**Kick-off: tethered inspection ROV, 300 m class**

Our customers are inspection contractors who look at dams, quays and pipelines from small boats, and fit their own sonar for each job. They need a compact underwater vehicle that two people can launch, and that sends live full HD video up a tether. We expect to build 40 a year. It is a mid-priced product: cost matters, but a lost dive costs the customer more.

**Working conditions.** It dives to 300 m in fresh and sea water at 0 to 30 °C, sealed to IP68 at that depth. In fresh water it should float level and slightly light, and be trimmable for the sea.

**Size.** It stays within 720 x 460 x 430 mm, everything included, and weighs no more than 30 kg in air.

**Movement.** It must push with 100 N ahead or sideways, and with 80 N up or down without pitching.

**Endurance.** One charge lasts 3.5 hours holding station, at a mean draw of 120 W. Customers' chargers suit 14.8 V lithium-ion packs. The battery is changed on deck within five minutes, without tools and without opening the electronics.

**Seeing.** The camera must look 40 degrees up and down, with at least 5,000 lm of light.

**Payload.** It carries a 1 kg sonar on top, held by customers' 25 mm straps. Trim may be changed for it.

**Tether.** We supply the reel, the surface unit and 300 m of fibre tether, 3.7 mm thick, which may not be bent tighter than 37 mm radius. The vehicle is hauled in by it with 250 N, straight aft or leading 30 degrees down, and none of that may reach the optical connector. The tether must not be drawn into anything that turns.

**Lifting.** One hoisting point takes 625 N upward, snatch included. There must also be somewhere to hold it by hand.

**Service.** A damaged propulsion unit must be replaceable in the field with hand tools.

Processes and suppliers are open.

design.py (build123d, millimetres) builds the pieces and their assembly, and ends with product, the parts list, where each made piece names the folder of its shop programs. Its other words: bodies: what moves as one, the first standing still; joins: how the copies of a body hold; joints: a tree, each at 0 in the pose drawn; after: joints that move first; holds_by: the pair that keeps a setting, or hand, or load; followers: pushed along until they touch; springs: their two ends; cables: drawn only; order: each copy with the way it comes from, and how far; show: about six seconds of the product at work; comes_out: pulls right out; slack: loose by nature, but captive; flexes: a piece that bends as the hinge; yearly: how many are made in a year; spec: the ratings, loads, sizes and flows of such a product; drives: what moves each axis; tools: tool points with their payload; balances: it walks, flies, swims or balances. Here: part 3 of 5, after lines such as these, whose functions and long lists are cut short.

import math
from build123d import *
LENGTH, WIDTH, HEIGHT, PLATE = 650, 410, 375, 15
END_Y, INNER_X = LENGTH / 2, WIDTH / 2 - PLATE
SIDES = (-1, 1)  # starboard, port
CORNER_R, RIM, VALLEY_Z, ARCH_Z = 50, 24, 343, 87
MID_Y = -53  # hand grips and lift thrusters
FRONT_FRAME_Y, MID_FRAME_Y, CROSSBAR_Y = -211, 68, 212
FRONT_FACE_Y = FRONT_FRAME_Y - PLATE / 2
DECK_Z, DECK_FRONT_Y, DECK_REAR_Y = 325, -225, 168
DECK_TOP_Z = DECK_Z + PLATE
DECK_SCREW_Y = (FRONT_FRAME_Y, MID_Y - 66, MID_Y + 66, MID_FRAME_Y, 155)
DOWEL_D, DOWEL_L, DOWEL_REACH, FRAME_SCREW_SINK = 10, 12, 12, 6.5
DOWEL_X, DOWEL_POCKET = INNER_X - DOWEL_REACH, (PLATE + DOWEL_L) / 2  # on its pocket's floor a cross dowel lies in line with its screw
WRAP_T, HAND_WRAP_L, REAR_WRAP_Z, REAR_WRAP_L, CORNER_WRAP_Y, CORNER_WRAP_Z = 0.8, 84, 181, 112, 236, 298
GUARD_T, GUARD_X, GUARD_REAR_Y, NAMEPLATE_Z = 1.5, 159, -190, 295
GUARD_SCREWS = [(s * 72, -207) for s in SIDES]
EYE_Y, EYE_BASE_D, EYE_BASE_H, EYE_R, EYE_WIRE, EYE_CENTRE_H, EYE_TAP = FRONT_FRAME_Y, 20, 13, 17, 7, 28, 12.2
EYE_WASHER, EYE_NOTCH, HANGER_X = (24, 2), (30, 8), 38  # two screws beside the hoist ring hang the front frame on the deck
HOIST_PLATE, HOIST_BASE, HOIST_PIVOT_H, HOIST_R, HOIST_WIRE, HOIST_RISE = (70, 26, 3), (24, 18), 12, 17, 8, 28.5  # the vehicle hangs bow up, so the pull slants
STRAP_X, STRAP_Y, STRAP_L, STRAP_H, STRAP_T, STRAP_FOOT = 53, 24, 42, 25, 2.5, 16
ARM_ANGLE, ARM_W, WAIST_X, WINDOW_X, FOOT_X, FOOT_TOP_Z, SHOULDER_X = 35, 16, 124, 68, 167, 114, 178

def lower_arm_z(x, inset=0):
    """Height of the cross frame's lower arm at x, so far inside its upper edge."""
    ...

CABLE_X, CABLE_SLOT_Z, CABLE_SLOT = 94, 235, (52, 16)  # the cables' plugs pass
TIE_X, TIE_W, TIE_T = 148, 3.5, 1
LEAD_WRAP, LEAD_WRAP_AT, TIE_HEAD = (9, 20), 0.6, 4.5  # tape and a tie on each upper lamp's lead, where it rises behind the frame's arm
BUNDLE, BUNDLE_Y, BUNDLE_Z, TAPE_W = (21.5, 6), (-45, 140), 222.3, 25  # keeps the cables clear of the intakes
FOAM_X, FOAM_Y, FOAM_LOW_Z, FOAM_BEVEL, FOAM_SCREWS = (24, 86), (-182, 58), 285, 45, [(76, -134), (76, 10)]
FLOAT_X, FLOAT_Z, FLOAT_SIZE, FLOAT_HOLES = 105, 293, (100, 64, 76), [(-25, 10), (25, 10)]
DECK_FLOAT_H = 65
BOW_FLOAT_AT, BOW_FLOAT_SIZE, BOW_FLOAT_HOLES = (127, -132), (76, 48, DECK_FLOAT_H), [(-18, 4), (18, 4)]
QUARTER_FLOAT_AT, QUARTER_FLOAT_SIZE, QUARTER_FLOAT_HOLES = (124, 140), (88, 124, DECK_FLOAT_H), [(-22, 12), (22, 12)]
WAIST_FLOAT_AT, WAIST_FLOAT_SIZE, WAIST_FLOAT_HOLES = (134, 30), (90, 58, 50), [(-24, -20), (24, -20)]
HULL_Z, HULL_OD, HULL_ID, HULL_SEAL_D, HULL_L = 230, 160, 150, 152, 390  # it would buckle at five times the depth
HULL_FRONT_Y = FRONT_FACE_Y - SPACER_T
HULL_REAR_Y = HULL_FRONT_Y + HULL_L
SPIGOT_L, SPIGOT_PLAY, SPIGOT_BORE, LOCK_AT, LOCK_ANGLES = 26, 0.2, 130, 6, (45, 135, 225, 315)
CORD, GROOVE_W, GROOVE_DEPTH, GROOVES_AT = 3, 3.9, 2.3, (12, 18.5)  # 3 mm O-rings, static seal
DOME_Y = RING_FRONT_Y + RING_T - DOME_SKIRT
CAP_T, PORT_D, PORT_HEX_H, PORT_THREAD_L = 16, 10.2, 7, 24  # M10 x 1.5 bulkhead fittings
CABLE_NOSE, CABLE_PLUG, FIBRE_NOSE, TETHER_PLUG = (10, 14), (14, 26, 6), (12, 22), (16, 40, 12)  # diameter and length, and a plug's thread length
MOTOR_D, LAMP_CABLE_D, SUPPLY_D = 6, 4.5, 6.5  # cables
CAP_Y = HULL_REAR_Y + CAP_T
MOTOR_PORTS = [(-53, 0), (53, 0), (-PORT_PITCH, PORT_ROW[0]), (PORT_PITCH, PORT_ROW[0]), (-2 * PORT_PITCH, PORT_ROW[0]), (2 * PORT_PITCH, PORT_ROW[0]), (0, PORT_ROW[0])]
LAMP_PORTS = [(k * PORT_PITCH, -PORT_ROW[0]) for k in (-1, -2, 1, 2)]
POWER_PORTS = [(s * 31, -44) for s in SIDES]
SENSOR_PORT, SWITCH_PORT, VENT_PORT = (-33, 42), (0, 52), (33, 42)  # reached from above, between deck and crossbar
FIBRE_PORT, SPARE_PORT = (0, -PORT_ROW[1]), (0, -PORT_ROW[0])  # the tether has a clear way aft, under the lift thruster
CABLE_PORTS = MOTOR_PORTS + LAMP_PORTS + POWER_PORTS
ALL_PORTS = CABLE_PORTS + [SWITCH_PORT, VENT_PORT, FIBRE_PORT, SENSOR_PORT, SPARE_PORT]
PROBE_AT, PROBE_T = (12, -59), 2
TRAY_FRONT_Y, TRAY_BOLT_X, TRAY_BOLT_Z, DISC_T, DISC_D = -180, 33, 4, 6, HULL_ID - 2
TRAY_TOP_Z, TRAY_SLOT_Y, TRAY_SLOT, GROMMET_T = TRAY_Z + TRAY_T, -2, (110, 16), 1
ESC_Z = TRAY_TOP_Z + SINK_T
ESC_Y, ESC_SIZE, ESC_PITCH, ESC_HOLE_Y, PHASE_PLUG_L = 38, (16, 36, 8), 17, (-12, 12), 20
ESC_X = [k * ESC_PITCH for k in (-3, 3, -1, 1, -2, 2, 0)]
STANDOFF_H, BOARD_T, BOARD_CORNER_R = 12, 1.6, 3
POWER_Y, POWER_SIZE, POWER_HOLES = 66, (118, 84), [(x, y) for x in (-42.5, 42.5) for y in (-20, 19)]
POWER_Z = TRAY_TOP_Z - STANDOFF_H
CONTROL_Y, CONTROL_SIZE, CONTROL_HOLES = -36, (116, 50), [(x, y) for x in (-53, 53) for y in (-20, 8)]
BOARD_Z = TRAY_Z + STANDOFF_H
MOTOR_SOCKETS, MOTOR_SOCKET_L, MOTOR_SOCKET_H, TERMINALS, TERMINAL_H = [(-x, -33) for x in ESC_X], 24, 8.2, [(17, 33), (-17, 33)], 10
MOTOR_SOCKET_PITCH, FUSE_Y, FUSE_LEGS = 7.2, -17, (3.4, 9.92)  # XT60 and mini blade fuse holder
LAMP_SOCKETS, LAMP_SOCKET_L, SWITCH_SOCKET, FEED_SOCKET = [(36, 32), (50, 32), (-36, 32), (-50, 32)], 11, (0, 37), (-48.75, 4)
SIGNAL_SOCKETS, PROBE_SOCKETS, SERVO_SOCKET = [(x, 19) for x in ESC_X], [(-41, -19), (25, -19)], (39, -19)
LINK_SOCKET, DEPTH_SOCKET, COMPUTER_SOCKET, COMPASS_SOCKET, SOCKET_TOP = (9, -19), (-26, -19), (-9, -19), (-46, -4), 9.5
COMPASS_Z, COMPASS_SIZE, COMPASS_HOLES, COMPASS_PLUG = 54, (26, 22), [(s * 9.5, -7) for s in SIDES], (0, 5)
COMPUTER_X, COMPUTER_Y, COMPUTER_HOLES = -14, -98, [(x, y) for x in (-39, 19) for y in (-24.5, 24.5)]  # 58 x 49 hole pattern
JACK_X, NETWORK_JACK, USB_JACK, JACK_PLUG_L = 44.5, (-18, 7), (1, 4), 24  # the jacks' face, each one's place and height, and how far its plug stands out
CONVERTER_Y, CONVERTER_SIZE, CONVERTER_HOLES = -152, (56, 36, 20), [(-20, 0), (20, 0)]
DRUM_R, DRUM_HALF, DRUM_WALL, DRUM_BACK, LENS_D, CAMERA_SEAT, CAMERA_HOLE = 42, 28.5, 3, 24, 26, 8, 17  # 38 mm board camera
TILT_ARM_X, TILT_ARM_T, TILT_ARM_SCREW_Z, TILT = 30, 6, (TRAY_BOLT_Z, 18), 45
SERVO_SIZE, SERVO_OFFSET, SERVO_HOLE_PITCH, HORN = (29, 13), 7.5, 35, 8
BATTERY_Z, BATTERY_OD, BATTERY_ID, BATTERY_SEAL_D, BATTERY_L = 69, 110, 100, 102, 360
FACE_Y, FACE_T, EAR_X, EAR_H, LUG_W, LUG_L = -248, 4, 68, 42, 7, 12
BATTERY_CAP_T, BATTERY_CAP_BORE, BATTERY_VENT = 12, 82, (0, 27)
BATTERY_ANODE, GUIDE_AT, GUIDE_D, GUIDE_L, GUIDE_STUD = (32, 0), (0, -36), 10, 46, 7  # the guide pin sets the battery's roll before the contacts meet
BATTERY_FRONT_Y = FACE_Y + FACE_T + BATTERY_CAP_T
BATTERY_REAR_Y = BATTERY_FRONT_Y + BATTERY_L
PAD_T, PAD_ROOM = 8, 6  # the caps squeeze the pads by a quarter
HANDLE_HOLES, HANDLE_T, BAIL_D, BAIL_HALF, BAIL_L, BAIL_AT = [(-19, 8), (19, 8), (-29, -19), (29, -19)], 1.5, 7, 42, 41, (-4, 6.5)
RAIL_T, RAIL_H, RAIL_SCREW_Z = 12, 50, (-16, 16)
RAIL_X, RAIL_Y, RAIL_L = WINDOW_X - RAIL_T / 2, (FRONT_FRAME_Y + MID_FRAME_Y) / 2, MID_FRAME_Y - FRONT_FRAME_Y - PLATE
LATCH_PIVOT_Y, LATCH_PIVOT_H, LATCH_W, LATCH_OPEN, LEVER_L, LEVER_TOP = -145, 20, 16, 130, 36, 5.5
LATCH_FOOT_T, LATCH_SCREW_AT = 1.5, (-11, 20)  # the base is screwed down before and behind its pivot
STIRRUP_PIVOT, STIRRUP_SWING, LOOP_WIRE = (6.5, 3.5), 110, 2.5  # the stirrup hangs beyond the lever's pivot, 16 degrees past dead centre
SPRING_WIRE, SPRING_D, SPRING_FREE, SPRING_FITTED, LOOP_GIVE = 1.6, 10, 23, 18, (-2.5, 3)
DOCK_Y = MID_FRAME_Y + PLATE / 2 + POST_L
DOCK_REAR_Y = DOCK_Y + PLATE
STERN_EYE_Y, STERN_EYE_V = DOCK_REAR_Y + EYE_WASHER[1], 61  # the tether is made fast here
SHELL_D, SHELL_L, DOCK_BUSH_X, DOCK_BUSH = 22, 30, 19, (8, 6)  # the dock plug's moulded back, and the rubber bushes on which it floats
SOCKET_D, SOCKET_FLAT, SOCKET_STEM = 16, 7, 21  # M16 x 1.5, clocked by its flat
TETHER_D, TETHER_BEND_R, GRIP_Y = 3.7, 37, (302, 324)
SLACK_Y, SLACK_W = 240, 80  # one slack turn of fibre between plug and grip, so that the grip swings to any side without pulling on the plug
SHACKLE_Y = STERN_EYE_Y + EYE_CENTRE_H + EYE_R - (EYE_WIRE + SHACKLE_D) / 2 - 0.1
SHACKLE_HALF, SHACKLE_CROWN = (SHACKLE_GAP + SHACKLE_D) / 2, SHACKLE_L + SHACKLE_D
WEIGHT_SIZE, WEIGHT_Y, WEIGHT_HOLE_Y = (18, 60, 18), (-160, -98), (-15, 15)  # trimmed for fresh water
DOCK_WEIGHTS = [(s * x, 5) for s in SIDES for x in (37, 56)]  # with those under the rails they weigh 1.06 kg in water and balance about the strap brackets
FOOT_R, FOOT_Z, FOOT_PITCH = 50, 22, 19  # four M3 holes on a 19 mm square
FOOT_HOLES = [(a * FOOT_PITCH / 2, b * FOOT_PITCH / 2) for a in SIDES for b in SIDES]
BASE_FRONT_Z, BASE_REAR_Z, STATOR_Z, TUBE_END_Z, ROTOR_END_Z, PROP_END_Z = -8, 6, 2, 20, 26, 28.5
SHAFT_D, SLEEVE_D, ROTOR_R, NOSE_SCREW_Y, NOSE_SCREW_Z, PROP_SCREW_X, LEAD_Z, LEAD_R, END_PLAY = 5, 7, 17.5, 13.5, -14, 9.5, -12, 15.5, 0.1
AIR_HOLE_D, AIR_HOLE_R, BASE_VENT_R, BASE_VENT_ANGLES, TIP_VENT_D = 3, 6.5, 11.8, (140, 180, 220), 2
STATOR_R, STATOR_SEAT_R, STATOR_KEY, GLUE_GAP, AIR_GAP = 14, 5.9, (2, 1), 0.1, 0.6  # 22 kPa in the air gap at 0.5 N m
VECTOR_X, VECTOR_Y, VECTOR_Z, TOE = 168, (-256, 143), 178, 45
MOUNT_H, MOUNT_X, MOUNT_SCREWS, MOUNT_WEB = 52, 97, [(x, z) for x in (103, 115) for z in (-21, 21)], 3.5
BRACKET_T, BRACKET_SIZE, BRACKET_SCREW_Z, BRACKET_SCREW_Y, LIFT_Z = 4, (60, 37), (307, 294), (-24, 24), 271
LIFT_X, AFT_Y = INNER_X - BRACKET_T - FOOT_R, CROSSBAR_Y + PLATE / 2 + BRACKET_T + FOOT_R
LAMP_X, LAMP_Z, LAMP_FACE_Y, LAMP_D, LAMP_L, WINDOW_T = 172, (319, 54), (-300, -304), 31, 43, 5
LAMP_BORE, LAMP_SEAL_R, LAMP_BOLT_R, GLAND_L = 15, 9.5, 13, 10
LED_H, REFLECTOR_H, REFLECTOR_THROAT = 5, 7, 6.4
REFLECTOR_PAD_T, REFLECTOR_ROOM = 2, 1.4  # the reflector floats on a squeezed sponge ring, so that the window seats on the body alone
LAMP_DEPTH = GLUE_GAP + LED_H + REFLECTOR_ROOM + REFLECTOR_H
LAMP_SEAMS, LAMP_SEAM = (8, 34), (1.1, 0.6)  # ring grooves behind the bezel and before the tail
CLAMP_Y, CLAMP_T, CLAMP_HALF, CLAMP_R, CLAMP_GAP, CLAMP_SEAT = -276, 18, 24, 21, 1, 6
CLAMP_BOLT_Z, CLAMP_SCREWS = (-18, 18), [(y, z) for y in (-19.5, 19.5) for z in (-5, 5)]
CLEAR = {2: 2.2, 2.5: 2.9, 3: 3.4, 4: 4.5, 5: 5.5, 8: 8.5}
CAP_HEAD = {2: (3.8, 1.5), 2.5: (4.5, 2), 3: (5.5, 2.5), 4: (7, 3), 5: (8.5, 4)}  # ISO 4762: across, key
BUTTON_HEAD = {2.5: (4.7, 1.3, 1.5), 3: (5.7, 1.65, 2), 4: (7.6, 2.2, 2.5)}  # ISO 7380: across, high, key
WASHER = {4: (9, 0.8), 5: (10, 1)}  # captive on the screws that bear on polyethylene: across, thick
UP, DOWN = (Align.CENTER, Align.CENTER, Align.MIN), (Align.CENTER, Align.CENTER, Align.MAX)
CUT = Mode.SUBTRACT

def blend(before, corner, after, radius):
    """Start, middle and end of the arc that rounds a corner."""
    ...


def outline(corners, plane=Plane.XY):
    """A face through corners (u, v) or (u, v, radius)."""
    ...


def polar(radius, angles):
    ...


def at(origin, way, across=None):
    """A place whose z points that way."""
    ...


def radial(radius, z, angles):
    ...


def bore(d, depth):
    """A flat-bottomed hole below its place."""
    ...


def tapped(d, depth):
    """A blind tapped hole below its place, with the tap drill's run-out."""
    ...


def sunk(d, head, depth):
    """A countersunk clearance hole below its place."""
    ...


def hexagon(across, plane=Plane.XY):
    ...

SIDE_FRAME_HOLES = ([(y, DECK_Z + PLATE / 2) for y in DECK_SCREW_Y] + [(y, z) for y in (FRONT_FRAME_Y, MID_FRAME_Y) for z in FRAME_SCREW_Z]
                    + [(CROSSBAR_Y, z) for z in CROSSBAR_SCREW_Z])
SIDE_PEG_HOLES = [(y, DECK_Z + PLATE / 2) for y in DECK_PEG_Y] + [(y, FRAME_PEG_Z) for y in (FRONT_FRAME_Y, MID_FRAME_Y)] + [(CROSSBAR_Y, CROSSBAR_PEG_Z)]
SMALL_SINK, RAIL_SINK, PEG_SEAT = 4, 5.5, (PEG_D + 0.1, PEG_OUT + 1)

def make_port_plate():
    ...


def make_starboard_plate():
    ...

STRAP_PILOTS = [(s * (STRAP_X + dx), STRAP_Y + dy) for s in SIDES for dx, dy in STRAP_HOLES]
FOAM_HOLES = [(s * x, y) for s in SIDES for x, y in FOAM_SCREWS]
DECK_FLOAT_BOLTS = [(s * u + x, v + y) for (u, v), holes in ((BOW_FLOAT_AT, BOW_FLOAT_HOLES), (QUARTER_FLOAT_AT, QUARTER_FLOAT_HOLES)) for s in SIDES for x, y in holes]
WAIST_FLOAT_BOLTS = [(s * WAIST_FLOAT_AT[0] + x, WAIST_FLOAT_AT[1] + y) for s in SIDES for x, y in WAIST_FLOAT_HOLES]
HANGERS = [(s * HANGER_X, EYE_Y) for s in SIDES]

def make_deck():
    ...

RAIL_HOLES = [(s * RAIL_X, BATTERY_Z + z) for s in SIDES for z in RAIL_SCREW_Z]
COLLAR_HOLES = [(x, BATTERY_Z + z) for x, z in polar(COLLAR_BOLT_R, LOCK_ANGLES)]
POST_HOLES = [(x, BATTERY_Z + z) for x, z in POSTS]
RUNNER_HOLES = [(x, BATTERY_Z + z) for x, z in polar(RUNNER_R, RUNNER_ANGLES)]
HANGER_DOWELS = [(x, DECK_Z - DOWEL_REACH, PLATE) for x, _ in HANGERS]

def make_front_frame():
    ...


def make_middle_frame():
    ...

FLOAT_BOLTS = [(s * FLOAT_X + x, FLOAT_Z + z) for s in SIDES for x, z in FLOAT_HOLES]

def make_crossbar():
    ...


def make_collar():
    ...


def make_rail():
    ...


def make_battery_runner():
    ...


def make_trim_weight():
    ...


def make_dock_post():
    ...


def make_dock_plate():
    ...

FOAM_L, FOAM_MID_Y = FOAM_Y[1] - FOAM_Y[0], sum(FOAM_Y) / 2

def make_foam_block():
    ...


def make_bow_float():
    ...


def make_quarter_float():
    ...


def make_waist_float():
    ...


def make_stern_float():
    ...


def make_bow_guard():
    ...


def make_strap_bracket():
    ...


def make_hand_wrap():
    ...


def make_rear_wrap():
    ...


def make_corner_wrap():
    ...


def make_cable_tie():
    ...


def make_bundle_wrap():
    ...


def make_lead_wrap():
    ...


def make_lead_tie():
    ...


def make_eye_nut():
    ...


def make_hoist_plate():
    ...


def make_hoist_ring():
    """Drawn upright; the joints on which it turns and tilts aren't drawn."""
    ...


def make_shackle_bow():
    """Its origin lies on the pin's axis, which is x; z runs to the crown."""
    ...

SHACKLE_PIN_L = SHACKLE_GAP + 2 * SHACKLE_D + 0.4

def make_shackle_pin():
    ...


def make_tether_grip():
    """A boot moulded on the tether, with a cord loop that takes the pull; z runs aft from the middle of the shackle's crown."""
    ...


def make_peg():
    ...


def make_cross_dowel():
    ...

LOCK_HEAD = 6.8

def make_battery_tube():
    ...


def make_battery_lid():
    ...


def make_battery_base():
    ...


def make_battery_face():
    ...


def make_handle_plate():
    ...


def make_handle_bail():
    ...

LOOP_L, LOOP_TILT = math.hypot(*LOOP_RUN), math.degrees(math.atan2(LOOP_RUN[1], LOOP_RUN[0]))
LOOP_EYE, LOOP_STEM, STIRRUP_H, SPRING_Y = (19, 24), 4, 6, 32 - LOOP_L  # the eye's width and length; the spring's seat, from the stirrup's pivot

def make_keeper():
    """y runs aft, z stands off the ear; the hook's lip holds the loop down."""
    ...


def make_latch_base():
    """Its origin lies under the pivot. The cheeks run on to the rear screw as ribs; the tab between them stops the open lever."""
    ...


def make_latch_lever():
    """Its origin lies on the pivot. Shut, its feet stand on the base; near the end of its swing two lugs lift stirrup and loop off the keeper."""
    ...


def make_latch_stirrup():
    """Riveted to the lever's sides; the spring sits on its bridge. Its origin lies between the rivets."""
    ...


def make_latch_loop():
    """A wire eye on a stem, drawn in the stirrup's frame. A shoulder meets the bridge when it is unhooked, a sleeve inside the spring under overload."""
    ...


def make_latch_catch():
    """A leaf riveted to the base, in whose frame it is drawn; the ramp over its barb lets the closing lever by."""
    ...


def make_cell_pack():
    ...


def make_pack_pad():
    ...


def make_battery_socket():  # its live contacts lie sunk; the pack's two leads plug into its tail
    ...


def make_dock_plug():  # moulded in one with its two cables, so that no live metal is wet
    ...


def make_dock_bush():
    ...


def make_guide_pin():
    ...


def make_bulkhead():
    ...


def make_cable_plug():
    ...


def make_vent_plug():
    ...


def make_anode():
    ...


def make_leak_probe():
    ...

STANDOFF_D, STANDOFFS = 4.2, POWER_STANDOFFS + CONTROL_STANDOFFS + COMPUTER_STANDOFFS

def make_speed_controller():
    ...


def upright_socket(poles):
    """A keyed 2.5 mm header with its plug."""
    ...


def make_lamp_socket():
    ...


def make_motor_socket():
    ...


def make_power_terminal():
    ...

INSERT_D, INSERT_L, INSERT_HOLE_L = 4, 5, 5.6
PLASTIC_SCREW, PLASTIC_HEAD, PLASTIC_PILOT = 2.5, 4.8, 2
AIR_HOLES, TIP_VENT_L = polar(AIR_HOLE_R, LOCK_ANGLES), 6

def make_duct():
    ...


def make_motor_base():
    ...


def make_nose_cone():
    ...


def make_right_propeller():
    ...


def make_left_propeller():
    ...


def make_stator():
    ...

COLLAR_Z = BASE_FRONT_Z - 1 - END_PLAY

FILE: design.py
def make_rotor():
    with BuildPart() as rotor:
        revolve(outline([(0, COLLAR_Z - 7), (SHAFT_D / 2 - 0.5, COLLAR_Z - 7), (SHAFT_D / 2 - 0.02, COLLAR_Z - 6.5), (SHAFT_D / 2 - 0.02, TUBE_END_Z + 1 + END_PLAY),
                         (4.5, TUBE_END_Z + 1 + END_PLAY), (4.5, 22), (16, 22), (16, STATOR_Z - 1), (ROTOR_R, STATOR_Z - 1), (ROTOR_R, ROTOR_END_Z - 0.5),
                         (ROTOR_R - 0.5, ROTOR_END_Z), (0, ROTOR_END_Z)], Plane.XZ), Axis.Z)
        with Locations((0, 0, STATOR_Z)):
            with PolarLocations(STATOR_R + AIR_GAP + 1, 12):
                Box(2, 6, TUBE_END_Z - STATOR_Z, align=UP)  # twelve magnets
        with Locations(*[(s * PROP_SCREW_X, 0, ROTOR_END_Z) for s in SIDES]):
            add(bore(3, 4), mode=CUT)
        with Locations(*AIR_HOLES):
            Hole(AIR_HOLE_D / 2)
    return rotor.part


def make_sleeve():
    with BuildPart() as sleeve:
        Cylinder(SLEEVE_D / 2, 5, align=DOWN)
        chamfer(sleeve.edges().group_by(Axis.Z)[0], 0.3)
        Cylinder(4.75, 1, align=UP)
        Hole(SHAFT_D / 2 + 0.02)
    return sleeve.part


def make_shaft_collar():
    with BuildPart() as collar:
        Cylinder(5.5, 6, align=DOWN)
        Hole(SHAFT_D / 2)
        with Locations(at((-5.5, 0, -3), (-1, 0, 0))):
            add(bore(3, 5.5), mode=CUT)
    return collar.part


def thruster_mount(reach):
    """A wedge between a thruster's foot and a cross frame, in the thruster's own frame; reach: from the duct's mouth to the frame."""
    turn = math.radians(TOE)

    def corner(outboard, toward):
        """From distances off the centre line and toward the frame to the thruster's x and z."""
        inward = VECTOR_X - outboard
        return inward * math.cos(turn) + toward * math.sin(turn), inward * math.sin(turn) - toward * math.cos(turn)

    tail = FOOT_Z + 14
    side = ((VECTOR_X - MOUNT_X - tail * math.sin(turn)) / math.cos(turn), tail)
    heel = FOOT_Z - 15
    with BuildPart() as mount:
        extrude(outline([(FOOT_R, heel), (FOOT_R, tail, 1), (*side, 3), corner(MOUNT_X, reach), corner(WAIST_X - 2, reach)], Plane.XZ), MOUNT_H / 2, both=True)
        for u, v in FOOT_HOLES:
            with Locations(at((FOOT_R + MOUNT_WEB, u, FOOT_Z + v), (-1, 0, 0))):
                Hole(CLEAR[3] / 2, MOUNT_WEB)
                add(bore(6.2, 60), mode=CUT)
        for x, z in MOUNT_SCREWS:
            u, v = corner(x, reach)
            with Locations(at((u, z, v), (math.sin(turn), 0, -math.cos(turn)))):
                add(bore(5, 9.5), mode=CUT)
    return mount.part


def make_front_mount():
    return thruster_mount(FRONT_FACE_Y - VECTOR_Y[0])


def make_rear_mount():
    return thruster_mount(VECTOR_Y[1] - MID_FRAME_Y - PLATE / 2)


def bracket_profile():
    with BuildSketch() as sketch:
        with Locations((0, 2)):
            RectangleRounded(*BRACKET_SIZE, 5)
    return sketch.sketch


BRACKET_HOLES = [(u, z - LIFT_Z - FOOT_Z) for z in BRACKET_SCREW_Z for u in BRACKET_SCREW_Y]  # two rows, for thrust both ways


def make_lift_bracket():
    with BuildPart() as bracket:
        extrude(bracket_profile(), BRACKET_T)
        with Locations(*[(*p, BRACKET_T) for p in FOOT_HOLES]):
            add(sunk(CLEAR[3], LOCK_HEAD, BRACKET_T), mode=CUT)
        with Locations(*BRACKET_HOLES):
            Hole(4 / 2)  # M4
    return bracket.part


# ================================================================ lamps: z points forward from the body's rim
LAMP_SCREWS = polar(LAMP_BOLT_R, LOCK_ANGLES)
LAMP_GROOVE, LAMP_TAP, LAMP_PASSAGE = (2, 1.15), 6.5, 6.8
GLAND_THREAD_L, GLAND_TAP, GLAND_GROOVE = 8, 9, 0.78
LAMP_PROFILE = [(LAMP_BORE / 2, 0), (LAMP_D / 2 - 0.3, 0), (LAMP_D / 2, -0.3), (LAMP_D / 2, 2 - LAMP_L), (LAMP_D / 2 - 2, -LAMP_L),
                (LAMP_PASSAGE / 2, -LAMP_L), (LAMP_PASSAGE / 2, -LAMP_DEPTH), (LAMP_BORE / 2, -LAMP_DEPTH)]


def make_lamp_body():
    with BuildPart() as body:
        revolve(outline(LAMP_PROFILE, Plane.XZ), Axis.Z)
        with BuildSketch():
            Circle(LAMP_SEAL_R + LAMP_GROOVE[0] / 2)
            Circle(LAMP_SEAL_R - LAMP_GROOVE[0] / 2, mode=CUT)
        extrude(amount=-LAMP_GROOVE[1], mode=CUT)
        add([tube(LAMP_D + 1, LAMP_D - 2 * LAMP_SEAM[1], -z - LAMP_SEAM[0], -z) for z in LAMP_SEAMS], mode=CUT)
        with Locations(*LAMP_SCREWS):
            add(tapped(2, LAMP_TAP), mode=CUT)
        with Locations(at((0, 0, -LAMP_L), (0, 0, -1))):
            add(bore(8, GLAND_TAP), mode=CUT)  # M8
    return body.part


def make_lamp_window():
    with BuildPart() as window:
        Cylinder(LAMP_D / 2 + 0.5, WINDOW_T, align=UP)
        with Locations(*LAMP_SCREWS):
            Hole(CLEAR[2] / 2)
    return window.part


def make_led_module():
    with BuildPart() as module:
        Cylinder(LAMP_BORE / 2 - 0.1, LED_H, align=UP)
        Box(4, 4, LED_H + 2.4, align=UP)
    return module.part


def make_reflector():
    with BuildPart() as reflector:
        Cylinder(LAMP_BORE / 2 - 0.1, REFLECTOR_H, align=UP)
        Cone(REFLECTOR_THROAT / 2, LAMP_BORE / 2 - 0.6, REFLECTOR_H, align=UP, mode=CUT)
    return reflector.part


def reflector_pad_profile():
    with BuildSketch() as sketch:
        Circle(LAMP_BORE / 2 - 0.25)
        Circle(REFLECTOR_THROAT / 2, mode=CUT)
    return sketch.sketch


def make_reflector_pad():
    with BuildPart() as pad:
        extrude(reflector_pad_profile(), REFLECTOR_PAD_T)
    return pad.part


def make_lamp_gland():
    with BuildPart() as gland:
        extrude(hexagon(12), 4)
        Cylinder(5, GLAND_L, align=UP)
        chamfer(gland.edges().group_by(Axis.Z)[-1], 0.8)
        Cylinder(4, GLAND_THREAD_L, align=DOWN)
        add(tube(10.9, 8.4, 0, GLAND_GROOVE), mode=CUT)
        Hole(2.4)
    return gland.part


SADDLE_X = INNER_X - LAMP_X
SADDLE_BOLT_TAP, SADDLE_SCREW_TAP = 10, 7.5


def saddle_profile():
    with BuildSketch() as sketch:
        add(outline([(CLAMP_GAP / 2, -CLAMP_HALF), (SADDLE_X, -CLAMP_HALF, 1), (SADDLE_X, CLAMP_HALF, 1), (CLAMP_GAP / 2, CLAMP_HALF)]))
        Circle(LAMP_D / 2, mode=CUT)
    return sketch.sketch


def clamp_profile():
    with BuildSketch() as sketch:
        add(outline([(-CLAMP_GAP / 2, -CLAMP_HALF), (-CLAMP_GAP / 2, CLAMP_HALF), (-CLAMP_R, CLAMP_HALF, 19), (-CLAMP_R, -CLAMP_HALF, 19)]))
        Circle(LAMP_D / 2, mode=CUT)
    return sketch.sketch


SADDLE_BOLT_HOLES = [at((SADDLE_X, v, 0), (1, 0, 0)) for v in CLAMP_BOLT_Z]
SADDLE_SCREW_HOLES = [at((CLAMP_GAP / 2, v, w), (-1, 0, 0)) for v, w in CLAMP_SCREWS]


def make_lamp_saddle():
    with BuildPart() as saddle:
        extrude(saddle_profile(), CLAMP_T / 2, both=True)
        with Locations(*SADDLE_BOLT_HOLES):
            add(tapped(4, SADDLE_BOLT_TAP), mode=CUT)
        with Locations(*SADDLE_SCREW_HOLES):
            add(tapped(2.5, SADDLE_SCREW_TAP), mode=CUT)
    return saddle.part


def make_lamp_clamp():
    with BuildPart() as clamp:
        extrude(clamp_profile(), CLAMP_T / 2, both=True)
        with Locations(*[at((-CLAMP_SEAT, v, w), (1, 0, 0)) for v, w in CLAMP_SCREWS]):
            Hole(CLEAR[2.5] / 2, CLAMP_SEAT)
        with BuildSketch(Plane.YZ.offset(-CLAMP_SEAT)):
            with Locations(*[(v + math.copysign(5, v), w) for v, w in CLAMP_SCREWS]):
                SlotCenterToCenter(10, 5)
        extrude(amount=-CLAMP_R, mode=CUT)
    return clamp.part


# ================================================================ standard parts
def shank(d, length, top=0.0):
    tip = 0.12 * d
    return [(d / 2, top), (d / 2, tip - length), (d / 2 - tip, -length), (0, -length)]


def socket_screw(profile, key, top, depth):
    with BuildPart() as screw:
        revolve(outline(profile, Plane.XZ), Axis.Z)
        extrude(hexagon(key, Plane.XY.offset(top)), -depth, mode=CUT)
    return screw.part


def cap_screw(d, length):
    head, key = CAP_HEAD[d]
    return socket_screw([(0, d), (head / 2 - 0.1 * d, d), (head / 2, 0.9 * d), (head / 2, 0), *shank(d, length)], key, d, 0.55 * d)


def washer_screw(d, length):
    """A cap screw with its captive washer, whose underside is the origin."""
    (head, key), (across, t) = CAP_HEAD[d], WASHER[d]
    top = t + d
    return socket_screw([(0, top), (head / 2 - 0.1 * d, top), (head / 2, top - 0.1 * d), (head / 2, t), (across / 2, t), (across / 2, 0), *shank(d, length - t)], key, top, 0.55 * d)


def shoulder_screw(d, shoulder, length):
    return socket_screw([(0, 4), (4.1, 4), (4.5, 3.6), (4.5, 0), (2.5, 0), (2.5, -shoulder), *shank(d, shoulder + length, -shoulder)], 3, 4, 2.5)


def hexagon_screw(d, length, across, high):
    with BuildPart() as screw:
        extrude(hexagon(across), high)
        revolve(outline([(0, 0), *shank(d, length)], Plane.XZ), Axis.Z)
    return screw.part


def button_screw(d, length):
    head, high, key = BUTTON_HEAD[d]
    return socket_screw([(0, high), (0.24 * head, high), (0.42 * head, 0.55 * high), (head / 2, 0.15 * high), (head / 2, 0), *shank(d, length)], key, high, 0.6 * high)


def sunk_screw(d, length, head, key):
    return socket_screw([(0, 0), (head / 2, 0), *shank(d, length, (d - head) / 2)], key, 0, 0.4 * d)


def tapping_screw(d, length):
    head, high = 1.9 * d, 0.83 * d
    with BuildPart() as screw:
        revolve(outline([(0, high), (head / 2, high, 0.35 * d), (head / 2, 0), (d / 2, 0), (d / 2, 0.8 * d - length), (0.1 * d, -length), (0, -length)], Plane.XZ), Axis.Z)
        with Locations((0, 0, high)):
            Box(d, 0.22 * d, d, mode=CUT)
            Box(0.22 * d, d, d, mode=CUT)
    return screw.part


def tube(outside, inside, low, high):
    with BuildPart() as ring:
        revolve(outline([(inside / 2, low), (outside / 2, low), (outside / 2, high), (inside / 2, high)], Plane.XZ), Axis.Z)
    return ring.part


def thin_nut(d, across):
    with BuildPart() as nut:
        extrude(hexagon(across), d / 2)
        Hole(d / 2)
    return nut.part


def o_ring(inside, cord):
    with BuildPart() as ring:
        Torus((inside + cord) / 2, cord / 2)
    return ring.part


# ================================================================ places
def facing_bow(x, y, z):
    return at((x, y, z), (0, -1, 0), (1, 0, 0))

def facing_aft(x, y, z):
    return at((x, y, z), (0, 1, 0), (-1, 0, 0))


def outward(s, x, y, z):
    """On side s, its z pointing away from the centre line and its y aft."""
    return at((s * x, y, z), (s, 0, 0), (0, 0, -s))


FLIP = Rot(180, 0, 0)
TOE_SIN, TOE_COS = math.sin(math.radians(TOE)), math.cos(math.radians(TOE))
THRUSTER_NAMES = ["front starboard", "front port", "rear starboard", "rear port", "lift starboard", "lift port", "lift aft"]
THRUSTERS = ([at((s * VECTOR_X, y, VECTOR_Z), (-s * TOE_SIN, e * TOE_COS, 0), (-s * TOE_COS, -e * TOE_SIN, 0)) for e, y in zip((-1, 1), VECTOR_Y) for s in SIDES]
             + [at((s * LIFT_X, MID_Y, LIFT_Z), (0, 0, 1), (s, 0, 0)) for s in SIDES] + [at((0, AFT_Y, LIFT_Z), (0, 0, 1), (0, -1, 0))])
RIGHT_HANDED, LEFT_HANDED = (0, 3, 4, 6), (1, 2, 5)
FOOT = at((FOOT_R, 0, FOOT_Z), (1, 0, 0), (0, 1, 0))
LAMPS = [facing_bow(s * LAMP_X, y + WINDOW_T, z) for s in SIDES for y, z in zip(LAMP_FACE_Y, LAMP_Z)]
CLAMPS = [at((s * LAMP_X, CLAMP_Y, z), (0, -1, 0), (s, 0, 0)) for s in SIDES for z in LAMP_Z]
FLANGE, REAR_CAP = facing_bow(0, HULL_FRONT_Y, HULL_Z), facing_aft(0, HULL_REAR_Y, HULL_Z)
LID, BASE = facing_bow(0, BATTERY_FRONT_Y, BATTERY_Z), facing_aft(0, BATTERY_REAR_Y, BATTERY_Z)
HANDLE, CAMERA, DISC = facing_bow(0, FACE_Y, BATTERY_Z), facing_bow(0, DOME_Y, HULL_Z), facing_bow(0, TRAY_FRONT_Y, HULL_Z)
SERVO = Plane.YZ.location * Pos(DOME_Y, HULL_Z, TILT_ARM_X)
EYE_Z = DECK_TOP_Z + GUARD_T
HOIST_Z = EYE_Z + HOIST_PLATE[2]
FITTINGS = [facing_aft(x, CAP_Y, HULL_Z + z) for x, z in ALL_PORTS] + [BASE * Pos(*BATTERY_VENT, BATTERY_CAP_T)]
FITTING_NUTS = [p * Pos(0, 0, -wall) * FLIP for p, wall in zip(FITTINGS, [CAP_T] * len(ALL_PORTS) + [BATTERY_CAP_T])]
PLUGS = [p * Pos(0, 0, CABLE_NOSE[1]) for p in FITTINGS[:len(CABLE_PORTS)]]
MOTOR_SLICE, LAMP_SLICE, POWER_SLICE = [slice(CABLE_PORTS.index(ports[0]), CABLE_PORTS.index(ports[-1]) + 1) for ports in (MOTOR_PORTS, LAMP_PORTS, POWER_PORTS)]
FIBRE = FITTINGS[ALL_PORTS.index(FIBRE_PORT)]
DOCK, STERN_EYE = facing_bow(0, DOCK_Y, BATTERY_Z), at((0, STERN_EYE_Y, BATTERY_Z + STERN_EYE_V), (0, 1, 0), (0, 0, 1))
SHACKLE = facing_aft(0, SHACKLE_Y, BATTERY_Z + STERN_EYE_V)
ANODES = [REAR_CAP * Pos(0, 0, CAP_T), BASE * Pos(*BATTERY_ANODE, BATTERY_CAP_T)]
LATCH_BASES = [outward(s, WINDOW_X, LATCH_PIVOT_Y, BATTERY_Z) for s in SIDES]
LEVERS = [p * Pos(0, 0, LATCH_PIVOT_H) for p in LATCH_BASES]
LOOPS = [p * Pos(0, *STIRRUP_PIVOT) * Rot(LOOP_TILT, 0, 0) for p in LEVERS]
PROBES = [REAR_CAP * Pos(-PROBE_AT[0], PROBE_AT[1], 0) * FLIP, DISC * Pos(*PROBE_AT, 0) * Rot(0, 180, 0)]
DOWELS = [at((s * DOWEL_X, y, z), (s, 0, 0), (0, -s, 0) if k < len(DECK_SCREW_Y) else (0, 0, -s)) for s in SIDES for k, (y, z) in enumerate(SIDE_FRAME_HOLES)]
DOWELS += [at((x, FRONT_FRAME_Y, z), (0, 0, 1), (1, 0, 0)) for x, z, _ in HANGER_DOWELS]
WEIGHTS = [Pos(s * RAIL_X, y, BATTERY_Z - RAIL_H / 2) for s in SIDES for y in WEIGHT_Y] + [facing_bow(x, DOCK_REAR_Y, BATTERY_Z + v) for x, v in DOCK_WEIGHTS]
STRAPS = [Pos(s * STRAP_X, STRAP_Y, DECK_TOP_Z) * Rot(0, 0, 90 - s * 90) for s in SIDES]
POWER_BOARD = Pos(0, POWER_Y, POWER_Z) * Rot(0, 180, 0)
CONTROL_BOARD = Pos(0, CONTROL_Y, BOARD_Z)
COMPASS = facing_aft(0, TRAY_FRONT_Y, HULL_Z + COMPASS_Z)
MOUNT_SEATS = [(FRONT_FACE_Y, facing_aft, 1), (MID_FRAME_Y + PLATE / 2, facing_bow, -1)]
FLOAT_REAR_Y, DECK_FLOAT_Z, WAIST_FLOAT_Z = CROSSBAR_Y + PLATE / 2 + FLOAT_SIZE[2], DECK_Z - DECK_FLOAT_H, DECK_Z - WAIST_FLOAT_SIZE[2]
TIE_Z = lower_arm_z(TIE_X, ARM_W / 2)
TIES = [Pos(s * TIE_X, FRONT_FRAME_Y, TIE_Z) * Rot(0, 90 + s * ARM_ANGLE, 0) for s in SIDES]

LEAD_RISES = [(Vector(s * LAMP_X, -197, 246), Vector(s * 132, -197, 280)) for s in SIDES]
LEAD_TIES = [at(low + (high - low) * LEAD_WRAP_AT, high - low, (0, s, 0)) for s, (low, high) in zip(SIDES, LEAD_RISES)]


# ================================================================ cables
def spot(place, x=0, y=0, z=0):
    return tuple((place * Pos(x, y, z)).position)


def lead(d, corners, finish="black rubber", body="frame", end_body=None, radius=0):
    """A cable along straight runs, bent at each corner to a little over three diameters, or to the radius that a fibre needs."""
    points = [Vector(c) for c in corners]
    stations = [(points[0], points[1] - points[0])]
    for a, b, c in zip(points, points[1:], points[2:]):
        into, out = (b - a).normalized(), (c - b).normalized()
        if into.get_angle(out) > 1:
            start, middle, end = blend(a, b, c, max(3.15 * d, radius, 3 / math.tan(math.radians(into.get_angle(out)) / 2)))
            stations += [(start, into), *([(middle, into + out)] if into.get_angle(out) > 50 else []), (end, out)]
    stations.append((points[-1], points[-1] - points[-2]))
    stations = [s for k, s in enumerate(stations) if k == len(stations) - 1 or (stations[k + 1][0] - s[0]).length > 0.5 or k == 0]
    through = [[body, [round(v, 2) for v in p], [round(v, 4) for v in way.normalized()]] for p, way in stations]
    through[-1][0] = end_body or body
    return {"d": d, "finish": finish, "through": through}


PLUG_END_Y = CAP_Y + CABLE_NOSE[1] + CABLE_PLUG[1] - CABLE_PLUG[2]
LEAD_LOOP = (19.5, 223, 197)  # the aft lift thruster's lead hangs in a loop, so that its plug comes off and out: half width, heights of shoulder and bottom


def into_plug(port, turn):
    """The last run of a cable outside, from so far behind its plug."""
    return [(port[0], PLUG_END_Y + dy, HULL_Z + port[1]) for dy in (turn, 0)]


def from_fitting(port, run):
    return [(port[0], CAP_Y - PORT_THREAD_L - dy, HULL_Z + port[1]) for dy in (0, run)]


def motor_cable(k):
    t, s, port = THRUSTERS[k], SIDES[k % 2], MOTOR_PORTS[k]
    start = spot(t, LEAD_R, 0, LEAD_Z)
    if k < 2:
        way = [spot(t, 52, 0, LEAD_Z), (s * 128, -170, 200), (s * CABLE_X, -105, HULL_Z), (s * CABLE_X, PLUG_END_Y + 20, HULL_Z), *into_plug(port, 20)]
    elif k < 4:
        x, y, _ = spot(t, 38, 0, LEAD_Z)
        way = [(x, y, VECTOR_Z), (x, y, 240), (s * 116, PLUG_END_Y + 28, 242), *into_plug(port, 28)]
    elif k < 6:
        way = [(s * 178, MID_Y, start[2]), (s * 178, 0, 254), (s * CABLE_X, 24, 252), (s * CABLE_X, PLUG_END_Y + 20, 252), *into_plug(port, 20)]
    else:
        half, shoulder, low = LEAD_LOOP
        way = [(0, start[1] - 20, start[2]), (-half, 238, shoulder), (-half, 236, low), (half, 234, low), (half, 232, shoulder), *into_plug(port, 19.5)]
    return lead(MOTOR_D, [start, *way])


def motor_tail(k):
    x, z, end_y = ESC_X[k], ESC_Z + ESC_SIZE[2] / 2, ESC_Y + ESC_SIZE[1] / 2 + PHASE_PLUG_L
    return lead(MOTOR_D, [*from_fitting(MOTOR_PORTS[k], 15), (x, end_y + 16, z), (x, end_y, z)])


def lamp_cable(k):
    s, z, behind = SIDES[k // 2], LAMP_Z[k % 2], FRONT_FACE_Y + PLATE + 2.5
    if k % 2 == 0:
        way = [(s * LAMP_X, -227.5, z), (s * LAMP_X, -227.5, 244), *LEAD_RISES[k // 2], (s * 104, -176, 268), (s * CABLE_X, -156, 221),
               (s * CABLE_X, PLUG_END_Y + 22, 221), *into_plug(LAMP_PORTS[k], 22)]
    else:
        way = [(s * LAMP_X, -242, z), (s * 176, -219, 44), (s * 180, -184, 44), (s * 182, -184, 78), (s * 170, behind, lower_arm_z(170, ARM_W / 2)),
               (s * 128, behind, lower_arm_z(128, ARM_W / 2)), (s * 110, -160, 170), (s * CABLE_X, -70, 214), (s * CABLE_X, PLUG_END_Y + 15, 214), *into_plug(LAMP_PORTS[k], 15)]
    return lead(LAMP_CABLE_D, [spot(LAMPS[k], z=-LAMP_DEPTH), *way])


def lamp_tail(k):
    x, y = LAMP_SOCKETS[k]
    return lead(LAMP_CABLE_D, [*from_fitting(LAMP_PORTS[k], 8.5), *[spot(POWER_BOARD, x, y + LAMP_SOCKET_L + dy, BOARD_T + 3) for dy in (9, 0)]])


def supply_cable(k):
    x = SIDES[k] * 4.5
    return lead(SUPPLY_D, [(x, DOCK_Y + SHELL_L, BATTERY_Z), (x, PLUG_END_Y + 22, BATTERY_Z), *into_plug(POWER_PORTS[k], 22)], POLES[k])


def supply_tail(k):
    x, y = TERMINALS[k]
    return lead(SUPPLY_D, [*from_fitting(POWER_PORTS[k], 8), *[spot(POWER_BOARD, x, y + dy, BOARD_T + TERMINAL_H) for dy in (18, 9)]], POLES[k])


def pack_lead(k):
    """It lies in a loop in the base's pocket, so that it is plugged in before the two are brought together."""
    s, floor = -SIDES[k], -SPIGOT_L - PAD_ROOM
    way = [(-6, -29.5, floor), (-6, -29.5, floor / 2), (30, -29.5, floor / 2), (30, 2.5, floor / 2), (6, 2.5, floor / 2)]
    return lead(5, [spot(BASE, s * x, s * y, z) for x, y, z in way], POLES[k], "battery")


def tether():
    """Its slack end, which winds down one turn from the plug to the grip; the rest and its reel are left out."""
    x, y, z = spot(FIBRE, z=FIBRE_NOSE[1] + TETHER_PLUG[1] - TETHER_PLUG[2])
    low = BATTERY_Z + STERN_EYE_V
    turn = [(x + SLACK_W * u, SLACK_Y + SLACK_W * v, z + (low - z) * k / 3) for k, (u, v) in enumerate(((0, 1), (1, 1), (1, 0), (0, 0)))]
    return lead(TETHER_D, [(x, y, z), *turn, (x, GRIP_Y[1], low)], "yellow rubber", end_body="shackle", radius=TETHER_BEND_R)


def controller_lead(k, pole):
    edge = TRAY_SLOT[0] / 2 - GROMMET_T - 2
    x, z = max(-edge, min(ESC_X[k] + SIDES[pole] * MOTOR_SOCKET_PITCH / 2, edge)), ESC_Z + 5
    _, y, low = spot(POWER_BOARD, 0, MOTOR_SOCKETS[k][1] - MOTOR_SOCKET_L, BOARD_T + MOTOR_SOCKET_H / 2)
    return lead(3.2, [(x, ESC_Y - ESC_SIZE[1] / 2, z), (x, TRAY_SLOT_Y, z), (x, TRAY_SLOT_Y, low), (x, y, low)], POLES[pole])


def into_socket(board, place, rise):
    return [spot(board, *place, BOARD_T + SOCKET_TOP + rise), spot(board, *place, BOARD_T + SOCKET_TOP)]


def jack_lead(d, jack, turn_x, to_y, to_z, finish):
    """From a plug in the computer's side to the fibre converter."""
    x, y, z = COMPUTER_X + JACK_X + JACK_PLUG_L, COMPUTER_Y + jack[0], COMPUTER_TOP_Z + jack[1]
    return lead(d, [(x, y, z), (turn_x, y, z), (turn_x, to_y, to_z), (CONVERTER_SIZE[0] / 2, to_y, to_z)], finish)


def servo_core(shift, finish):
    """One of the three cores of the servo's flat lead."""
    way = [spot(SERVO, SERVO_OFFSET + SERVO_SIZE[0] / 2, 0, 22), (52, -208, HULL_Z), (50, -194, HULL_Z + 16), (50, -170, HULL_Z + 16), (46, -135, 262),
           *into_socket(CONTROL_BOARD, SERVO_SOCKET, 20)]
    return lead(1.2, [(x + shift, y, z) for x, y, z in way], finish)


POLES = ("red rubber", "black rubber")
GREY = "grey rubber"
ESC_TOP_Z, COMPUTER_TOP_Z, CONVERTER_Z = ESC_Z + ESC_SIZE[2], BOARD_Z + BOARD_T, TRAY_TOP_Z + CONVERTER_SIZE[2]
PROBE_TIPS = [spot(p, 9, 0, PROBE_T) for p in PROBES]
INNER_LEADS = [
    *[lead(2, [(x, 25, ESC_TOP_Z), (x, 25, BOARD_Z + BOARD_T + SOCKET_TOP + 8), *into_socket(CONTROL_BOARD, p, 8)], GREY) for x, p in zip(ESC_X, SIGNAL_SOCKETS)],
    lead(2.5, [*from_fitting(SWITCH_PORT, 12), (8.5, TRAY_SLOT_Y, 266), (8.5, TRAY_SLOT_Y, 185), *into_socket(POWER_BOARD, SWITCH_SOCKET, 13)], GREY),
    lead(3, [*into_socket(POWER_BOARD, FEED_SOCKET, 11)[::-1], (42.5, TRAY_SLOT_Y, 187), (42.5, TRAY_SLOT_Y, 258), *into_socket(CONTROL_BOARD, LINK_SOCKET, 16)], GREY),
    lead(2.5, [*from_fitting(SENSOR_PORT, 60), *into_socket(CONTROL_BOARD, DEPTH_SOCKET, 22)], GREY),
    lead(2.5, [*into_socket(COMPASS, COMPASS_PLUG, 20)[::-1], *into_socket(CONTROL_BOARD, COMPASS_SOCKET, 30)], GREY),
    lead(2, [PROBE_TIPS[0], (PROBE_TIPS[0][0], 135, PROBE_TIPS[0][2]), (-42.5, 110, 182), (-42.5, TRAY_SLOT_Y, 186), (-42.5, TRAY_SLOT_Y, 256),
             *into_socket(CONTROL_BOARD, PROBE_SOCKETS[0], 14)], GREY),
    lead(2, [PROBE_TIPS[1], (PROBE_TIPS[1][0], -160, PROBE_TIPS[1][2]), (25.5, TRAY_SLOT_Y, 186), (25.5, TRAY_SLOT_Y, 253), *into_socket(CONTROL_BOARD, PROBE_SOCKETS[1], 11)], GREY),
    lead(2.5, [(COMPUTER_X + 5, COMPUTER_Y + 24.5, COMPUTER_TOP_Z + 8.5), (COMPUTER_X + 5, COMPUTER_Y + 24.5, 253), *into_socket(CONTROL_BOARD, COMPUTER_SOCKET, 11)], GREY),
    *[servo_core(1.3 * k, finish) for k, finish in zip((-1, 0, 1), ("yellow rubber", *POLES))],
    jack_lead(3, NETWORK_JACK, 64.5, CONVERTER_Y + 8, 232, "blue rubber"), jack_lead(2, USB_JACK, 69, CONVERTER_Y - 8, 228, "black rubber"),
    lead(2, [*from_fitting(FIBRE_PORT, 15), (-8.5, 100, 179), (-8.5, TRAY_SLOT_Y, 179), (-8.5, TRAY_SLOT_Y, 272), (0, CONVERTER_Y, 272), (0, CONVERTER_Y, CONVERTER_Z)], "yellow rubber", radius=15),
    lead(2, [(-14, COMPUTER_Y - 18, COMPUTER_TOP_Z), (-14, COMPUTER_Y - 18, 256), (-8, -190, 256), (12, -197, 243), (0, -198, HULL_Z), spot(CAMERA, z=-CAMERA_SEAT - 12)], end_body="camera")]


if __name__ == "__main__":
    hand_wrap, rear_wrap, corner_wrap, cable_tie = make_hand_wrap(), make_rear_wrap(), make_corner_wrap(), make_cable_tie()
    cross_dowel, strap_bracket, foam_block, rail, dock_post = make_cross_dowel(), make_strap_bracket(), make_foam_block(), make_rail(), make_dock_post()
    trim_weight, keeper, latch_base, latch_lever, pack_pad = make_trim_weight(), make_keeper(), make_latch_base(), make_latch_lever(), make_pack_pad()
    duct, motor_base, nose_cone, stator, rotor = make_duct(), make_motor_base(), make_nose_cone(), make_stator(), make_rotor()
    right_propeller, left_propeller, sleeve, shaft_collar = make_right_propeller(), make_left_propeller(), make_sleeve(), make_shaft_collar()
    front_mount, rear_mount, lift_bracket, stern_float = make_front_mount(), make_rear_mount(), make_lift_bracket(), make_stern_float()
    lamp_body, lamp_window, led_module, reflector = make_lamp_body(), make_lamp_window(), make_led_module(), make_reflector()
    lamp_gland, lamp_saddle, lamp_clamp, reflector_pad = make_lamp_gland(), make_lamp_saddle(), make_lamp_clamp(), make_reflector_pad()
    bulkhead, cable_plug, vent_plug, leak_probe, speed_controller = make_bulkhead(), make_cable_plug(), make_vent_plug(), make_leak_probe(), make_speed_controller()
    peg, runner, latch_loop, dock_bush, anode, eye_nut = make_peg(), make_battery_runner(), make_latch_loop(), make_dock_bush(), make_anode(), make_eye_nut()
    latch_stirrup, latch_catch, latch_spring = make_latch_stirrup(), make_latch_catch(), tube(SPRING_D, SPRING_D - 2 * SPRING_WIRE, 0, SPRING_FITTED)
    eye_screw, eye_washer, dock_plug_screw = hexagon_screw(8, 30, 13, 5.3), tube(EYE_WASHER[0], 8.4, -EYE_WASHER[1], 0), shoulder_screw(4, DOCK_BUSH[1], 10)
    sems = {size: washer_screw(*size) for size in ((4, 25), (5, 25), (5, 30))}
    cap = {size: cap_screw(*size) for size in ((2, 8), (2, 10), (2.5, 12), (3, 8), (3, 16), (4, 14), (4, 16), (4, 20), (4, 30), (5, 55), (5, 65), (5, 80), (5, 90))}
    button = {size: button_screw(*size) for size in ((2.5, 6), (3, 6), (3, 8), (3, 12), (4, 12), (4, 16), (4, 20))}
    m3_sunk = {length: sunk_screw(3, length, 6.7, 2) for length in (6, 8, 16)}
    plastic_screw, set_screw = {length: sunk_screw(PLASTIC_SCREW, length, 4.7, 1.5) for length in (8, 10)}, socket_screw([(0, 0), *shank(3, 3)], 1.5, 0, 1.2)
    tapping = {size: tapping_screw(*size) for size in ((2.2, 6.5), (2.9, 9.5), (2.9, 13))}
    foot_insert, mount_insert = tube(INSERT_D, 3, -INSERT_L, 0), tube(5, 4, -8, 0)
    standoff, small_standoff, foam_washer = tube(STANDOFF_D, 3, 0, STANDOFF_H), tube(STANDOFF_D, 2.5, 0, STANDOFF_H), tube(15, 5.3, 0, 1.2)
    hull_seal, battery_seal, port_seal, lamp_seal = o_ring(147, CORD), o_ring(97, CORD), o_ring(11, 1.5), o_ring(17.5, 1.5)
    gland_seal, bundle_wrap, bow_float, quarter_float = o_ring(8.5, 1), make_bundle_wrap(), make_bow_float(), make_quarter_float()
    socket = {poles: upright_socket(poles) for poles in (2, 3, 4, 5, 6)}
    lamp_socket, motor_socket, power_terminal = make_lamp_socket(), make_motor_socket(), make_power_terminal()
    port_nut, lead_wrap, lead_tie, waist_float = thin_nut(10, 16), make_lead_wrap(), make_lead_tie(), make_waist_float()
    assembly = Compound(children=[
        Plane.YZ.offset(-INNER_X).location * make_starboard_plate(),  # Starboard plate-1
        Plane.YZ.offset(INNER_X).location * make_port_plate(),  # Port plate-1
        Pos(0, 0, DECK_Z) * make_deck(),  # Deck-1
        facing_bow(0, FRONT_FRAME_Y + PLATE / 2, 0) * make_front_frame(),  # Front frame-1
        facing_bow(0, MID_FRAME_Y + PLATE / 2, 0) * make_middle_frame(),  # Middle frame-1
        facing_bow(0, CROSSBAR_Y + PLATE / 2, 0) * make_crossbar(),  # Crossbar-1
        *[p * cross_dowel for p in DOWELS],  # Cross dowel
        *[outward(s, WIDTH / 2 - FRAME_SCREW_SINK, y, z) * sems[5, 25] for s in SIDES for y, z in SIDE_FRAME_HOLES],  # Frame screw
        *[Pos(x, y, DECK_TOP_Z - FRAME_SCREW_SINK) * sems[5, 25] for x, y in HANGERS],  # Frame screw
        *[outward(s, INNER_X, y, z) * peg for s in SIDES for y, z in SIDE_PEG_HOLES],  # Locating pin
        *[facing_bow(s * (INNER_X + PLATE / 2), MID_Y, HEIGHT - RIM / 2) * hand_wrap for s in SIDES],  # Hand wrap
        *[Pos(s * (INNER_X + PLATE / 2), END_Y - RIM / 2, REAR_WRAP_Z) * rear_wrap for s in SIDES],  # Rear wrap
        *[Pos(s * (INNER_X + PLATE / 2), END_Y - CORNER_R, HEIGHT - CORNER_R) * corner_wrap for s in SIDES],  # Corner wrap
        *[p * cable_tie for p in TIES],  # Cable tie
        *[p * lead_wrap for p in LEAD_TIES],  # Lead wrap
        *[p * lead_tie for p in LEAD_TIES],  # Lead tie
        *[facing_bow(s * CABLE_X, y, BUNDLE_Z) * bundle_wrap for s in SIDES for y in BUNDLE_Y],  # Bundle wrap
        Pos(0, 0, DECK_TOP_Z) * make_bow_guard(),  # Bow guard-1
        *[Pos(x, y, EYE_Z) * tapping[2.9, 9.5] for x, y in GUARD_SCREWS],  # Guard screw
        Pos(0, EYE_Y, EYE_Z) * make_hoist_plate(),  # Hoist plate-1
        Pos(0, EYE_Y, HOIST_Z) * make_hoist_ring(),  # Hoist ring-1
        Pos(0, EYE_Y, DECK_Z) * eye_washer,  # Eye washer-1
        Pos(0, EYE_Y, DECK_Z - EYE_WASHER[1]) * FLIP * eye_screw,  # Eye screw-1
        *[p * strap_bracket for p in STRAPS],  # Strap bracket
        *[Pos(x, y, DECK_TOP_Z + STRAP_T) * tapping[2.9, 13] for x, y in STRAP_PILOTS],  # Strap screw
        *[at((0, FOAM_MID_Y, 0), (0, -s, 0), (s, 0, 0)) * foam_block for s in SIDES],  # Foam block
        *[Pos(s * BOW_FLOAT_AT[0], BOW_FLOAT_AT[1], DECK_FLOAT_Z) * bow_float for s in SIDES],  # Bow float
        *[Pos(s * QUARTER_FLOAT_AT[0], QUARTER_FLOAT_AT[1], DECK_FLOAT_Z) * quarter_float for s in SIDES],  # Quarter float
        *[Pos(x, y, FOAM_LOW_Z) * FLIP * foam_washer for x, y in FOAM_HOLES],  # Foam washer
        *[Pos(x, y, DECK_FLOAT_Z) * FLIP * foam_washer for x, y in DECK_FLOAT_BOLTS],  # Foam washer
        *[Pos(x, y, DECK_FLOAT_Z - 1.2) * FLIP * cap[5, 80] for x, y in DECK_FLOAT_BOLTS],  # Deck float screw
        *[facing_aft(x, FLOAT_REAR_Y, z) * foam_washer for x, z in FLOAT_BOLTS],  # Foam washer
        *[facing_aft(s * FLOAT_X, CROSSBAR_Y + PLATE / 2, FLOAT_Z) * stern_float for s in SIDES],  # Stern float
        *[facing_aft(x, FLOAT_REAR_Y + 1.2, z) * cap[5, 90] for x, z in FLOAT_BOLTS],  # Float screw
        *[Pos(x, y, FOAM_LOW_Z - 1.2) * FLIP * cap[5, 55] for x, y in FOAM_HOLES],  # Foam screw
        *[Pos(s * WAIST_FLOAT_AT[0], WAIST_FLOAT_AT[1], WAIST_FLOAT_Z) * waist_float for s in SIDES],  # Waist float
        *[Pos(x, y, WAIST_FLOAT_Z) * FLIP * foam_washer for x, y in WAIST_FLOAT_BOLTS],  # Foam washer
        *[Pos(x, y, WAIST_FLOAT_Z - 1.2) * FLIP * cap[5, 65] for x, y in WAIST_FLOAT_BOLTS],  # Waist float screw
        facing_bow(0, FRONT_FACE_Y, BATTERY_Z) * make_collar(),  # Battery collar-1
        *[facing_aft(x, FRONT_FACE_Y + PLATE, z) * sems[4, 25] for x, z in COLLAR_HOLES],  # Collar screw
        *[Pos(s * RAIL_X, RAIL_Y, BATTERY_Z) * rail for s in SIDES],  # Battery rail
        *[facing_bow(x, FRONT_FACE_Y + RAIL_SINK, z) * sems[4, 25] for x, z in RAIL_HOLES],  # Rail screw
        *[facing_aft(x, MID_FRAME_Y + PLATE / 2, z) * sems[4, 25] for x, z in RAIL_HOLES],  # Rail screw
        *[facing_aft(x, RAIL_Y, z) * runner for x, z in RUNNER_HOLES],  # Battery runner
        *[p * trim_weight for p in WEIGHTS],  # Trim weight
        *[p * Pos(0, y, -WEIGHT_SIZE[2]) * FLIP * cap[4, 30] for p in WEIGHTS for y in WEIGHT_HOLE_Y],  # Weight screw
        *[facing_bow(x, DOCK_Y, z) * dock_post for x, z in POST_HOLES],  # Dock post
        *[facing_bow(x, MID_FRAME_Y - PLATE / 2, z) * sems[4, 25] for x, z in POST_HOLES],  # Post screw
        facing_aft(0, DOCK_Y, BATTERY_Z) * make_dock_plate(),  # Dock plate-1
        *[facing_aft(x, DOCK_REAR_Y, z) * sems[4, 25] for x, z in POST_HOLES],  # Dock screw
        DOCK * make_dock_plug(),  # Dock plug-1
        *[DOCK * Pos(s * DOCK_BUSH_X, 0, 0) * dock_bush for s in SIDES],  # Dock bush
        *[DOCK * Pos(s * DOCK_BUSH_X, 0, DOCK_BUSH[1]) * dock_plug_screw for s in SIDES],  # Dock plug screw
        STERN_EYE * eye_nut,  # Stern eye-1
        *[p * eye_washer for p in (STERN_EYE, DOCK * Pos(0, STERN_EYE_V, EYE_WASHER[1]))],  # Eye washer

        DOCK * Pos(0, STERN_EYE_V, EYE_WASHER[1]) * eye_screw,  # Eye screw-2
        SHACKLE * make_shackle_bow(),  # Shackle bow-1
        SHACKLE * at((SHACKLE_PIN_L / 2, 0, 0), (1, 0, 0), (0, 1, 0)) * make_shackle_pin(),  # Shackle pin-1
        SHACKLE * Pos(0, 0, SHACKLE_CROWN) * Rot(0, 0, 90) * make_tether_grip(),  # Tether grip-1
        *[p * latch_base for p in LATCH_BASES],  # Latch base
        *[p * latch_catch for p in LATCH_BASES],  # Latch catch
        *[p * latch_lever for p in LEVERS],  # Latch lever
        *[p * latch_stirrup for p in LOOPS],  # Latch stirrup
        *[p * latch_loop for p in LOOPS],  # Latch loop
        *[p * at((0, SPRING_Y, 0), (0, 1, 0)) * latch_spring for p in LOOPS],  # Latch spring
        *[p * Pos(0, y, LATCH_FOOT_T) * button[3, 8] for p in LATCH_BASES for y in LATCH_SCREW_AT],  # Latch screw
        facing_aft(0, BATTERY_FRONT_Y, BATTERY_Z) * make_battery_tube(),  # Battery tube-1
        LID * make_battery_lid(),  # Battery lid-1
        BASE * make_battery_base(),  # Battery base-1
        *[p * Pos(0, 0, -z - GROOVE_W / 2) * battery_seal for p in (LID, BASE) for z in GROOVES_AT],  # Battery seal
        *[p * q * m3_sunk[8] for p in (LID, BASE) for q in radial(BATTERY_OD / 2 - 0.1, -LOCK_AT, LOCK_ANGLES)],  # Battery screw
        facing_aft(0, BATTERY_FRONT_Y + SPIGOT_L + PAD_ROOM, BATTERY_Z) * make_cell_pack(),  # Cell pack-1
        *[p * Pos(0, 0, -SPIGOT_L - PAD_ROOM) * pack_pad for p in (LID, BASE)],  # Pack pad
        BASE * Pos(0, 0, BATTERY_CAP_T) * make_battery_socket(),  # Battery socket-1
        BASE * Pos(0, 0, BATTERY_CAP_T + 0.55) * o_ring(17.5, 1.5),  # Socket seal-1
        BASE * FLIP * thin_nut(SOCKET_D, 24),  # Connector nut-1
        BASE * Pos(*GUIDE_AT, BATTERY_CAP_T) * make_guide_pin(),  # Guide pin-1
        HANDLE * Pos(0, 0, -FACE_T) * make_battery_face(),  # Battery face-1
        HANDLE * make_handle_plate(),  # Handle plate-1
        HANDLE * Pos(0, *BAIL_AT) * make_handle_bail(),  # Handle bail-1
        *[HANDLE * Pos(*p, HANDLE_T) * button[4, 12] for p in HANDLE_HOLES],  # Handle screw
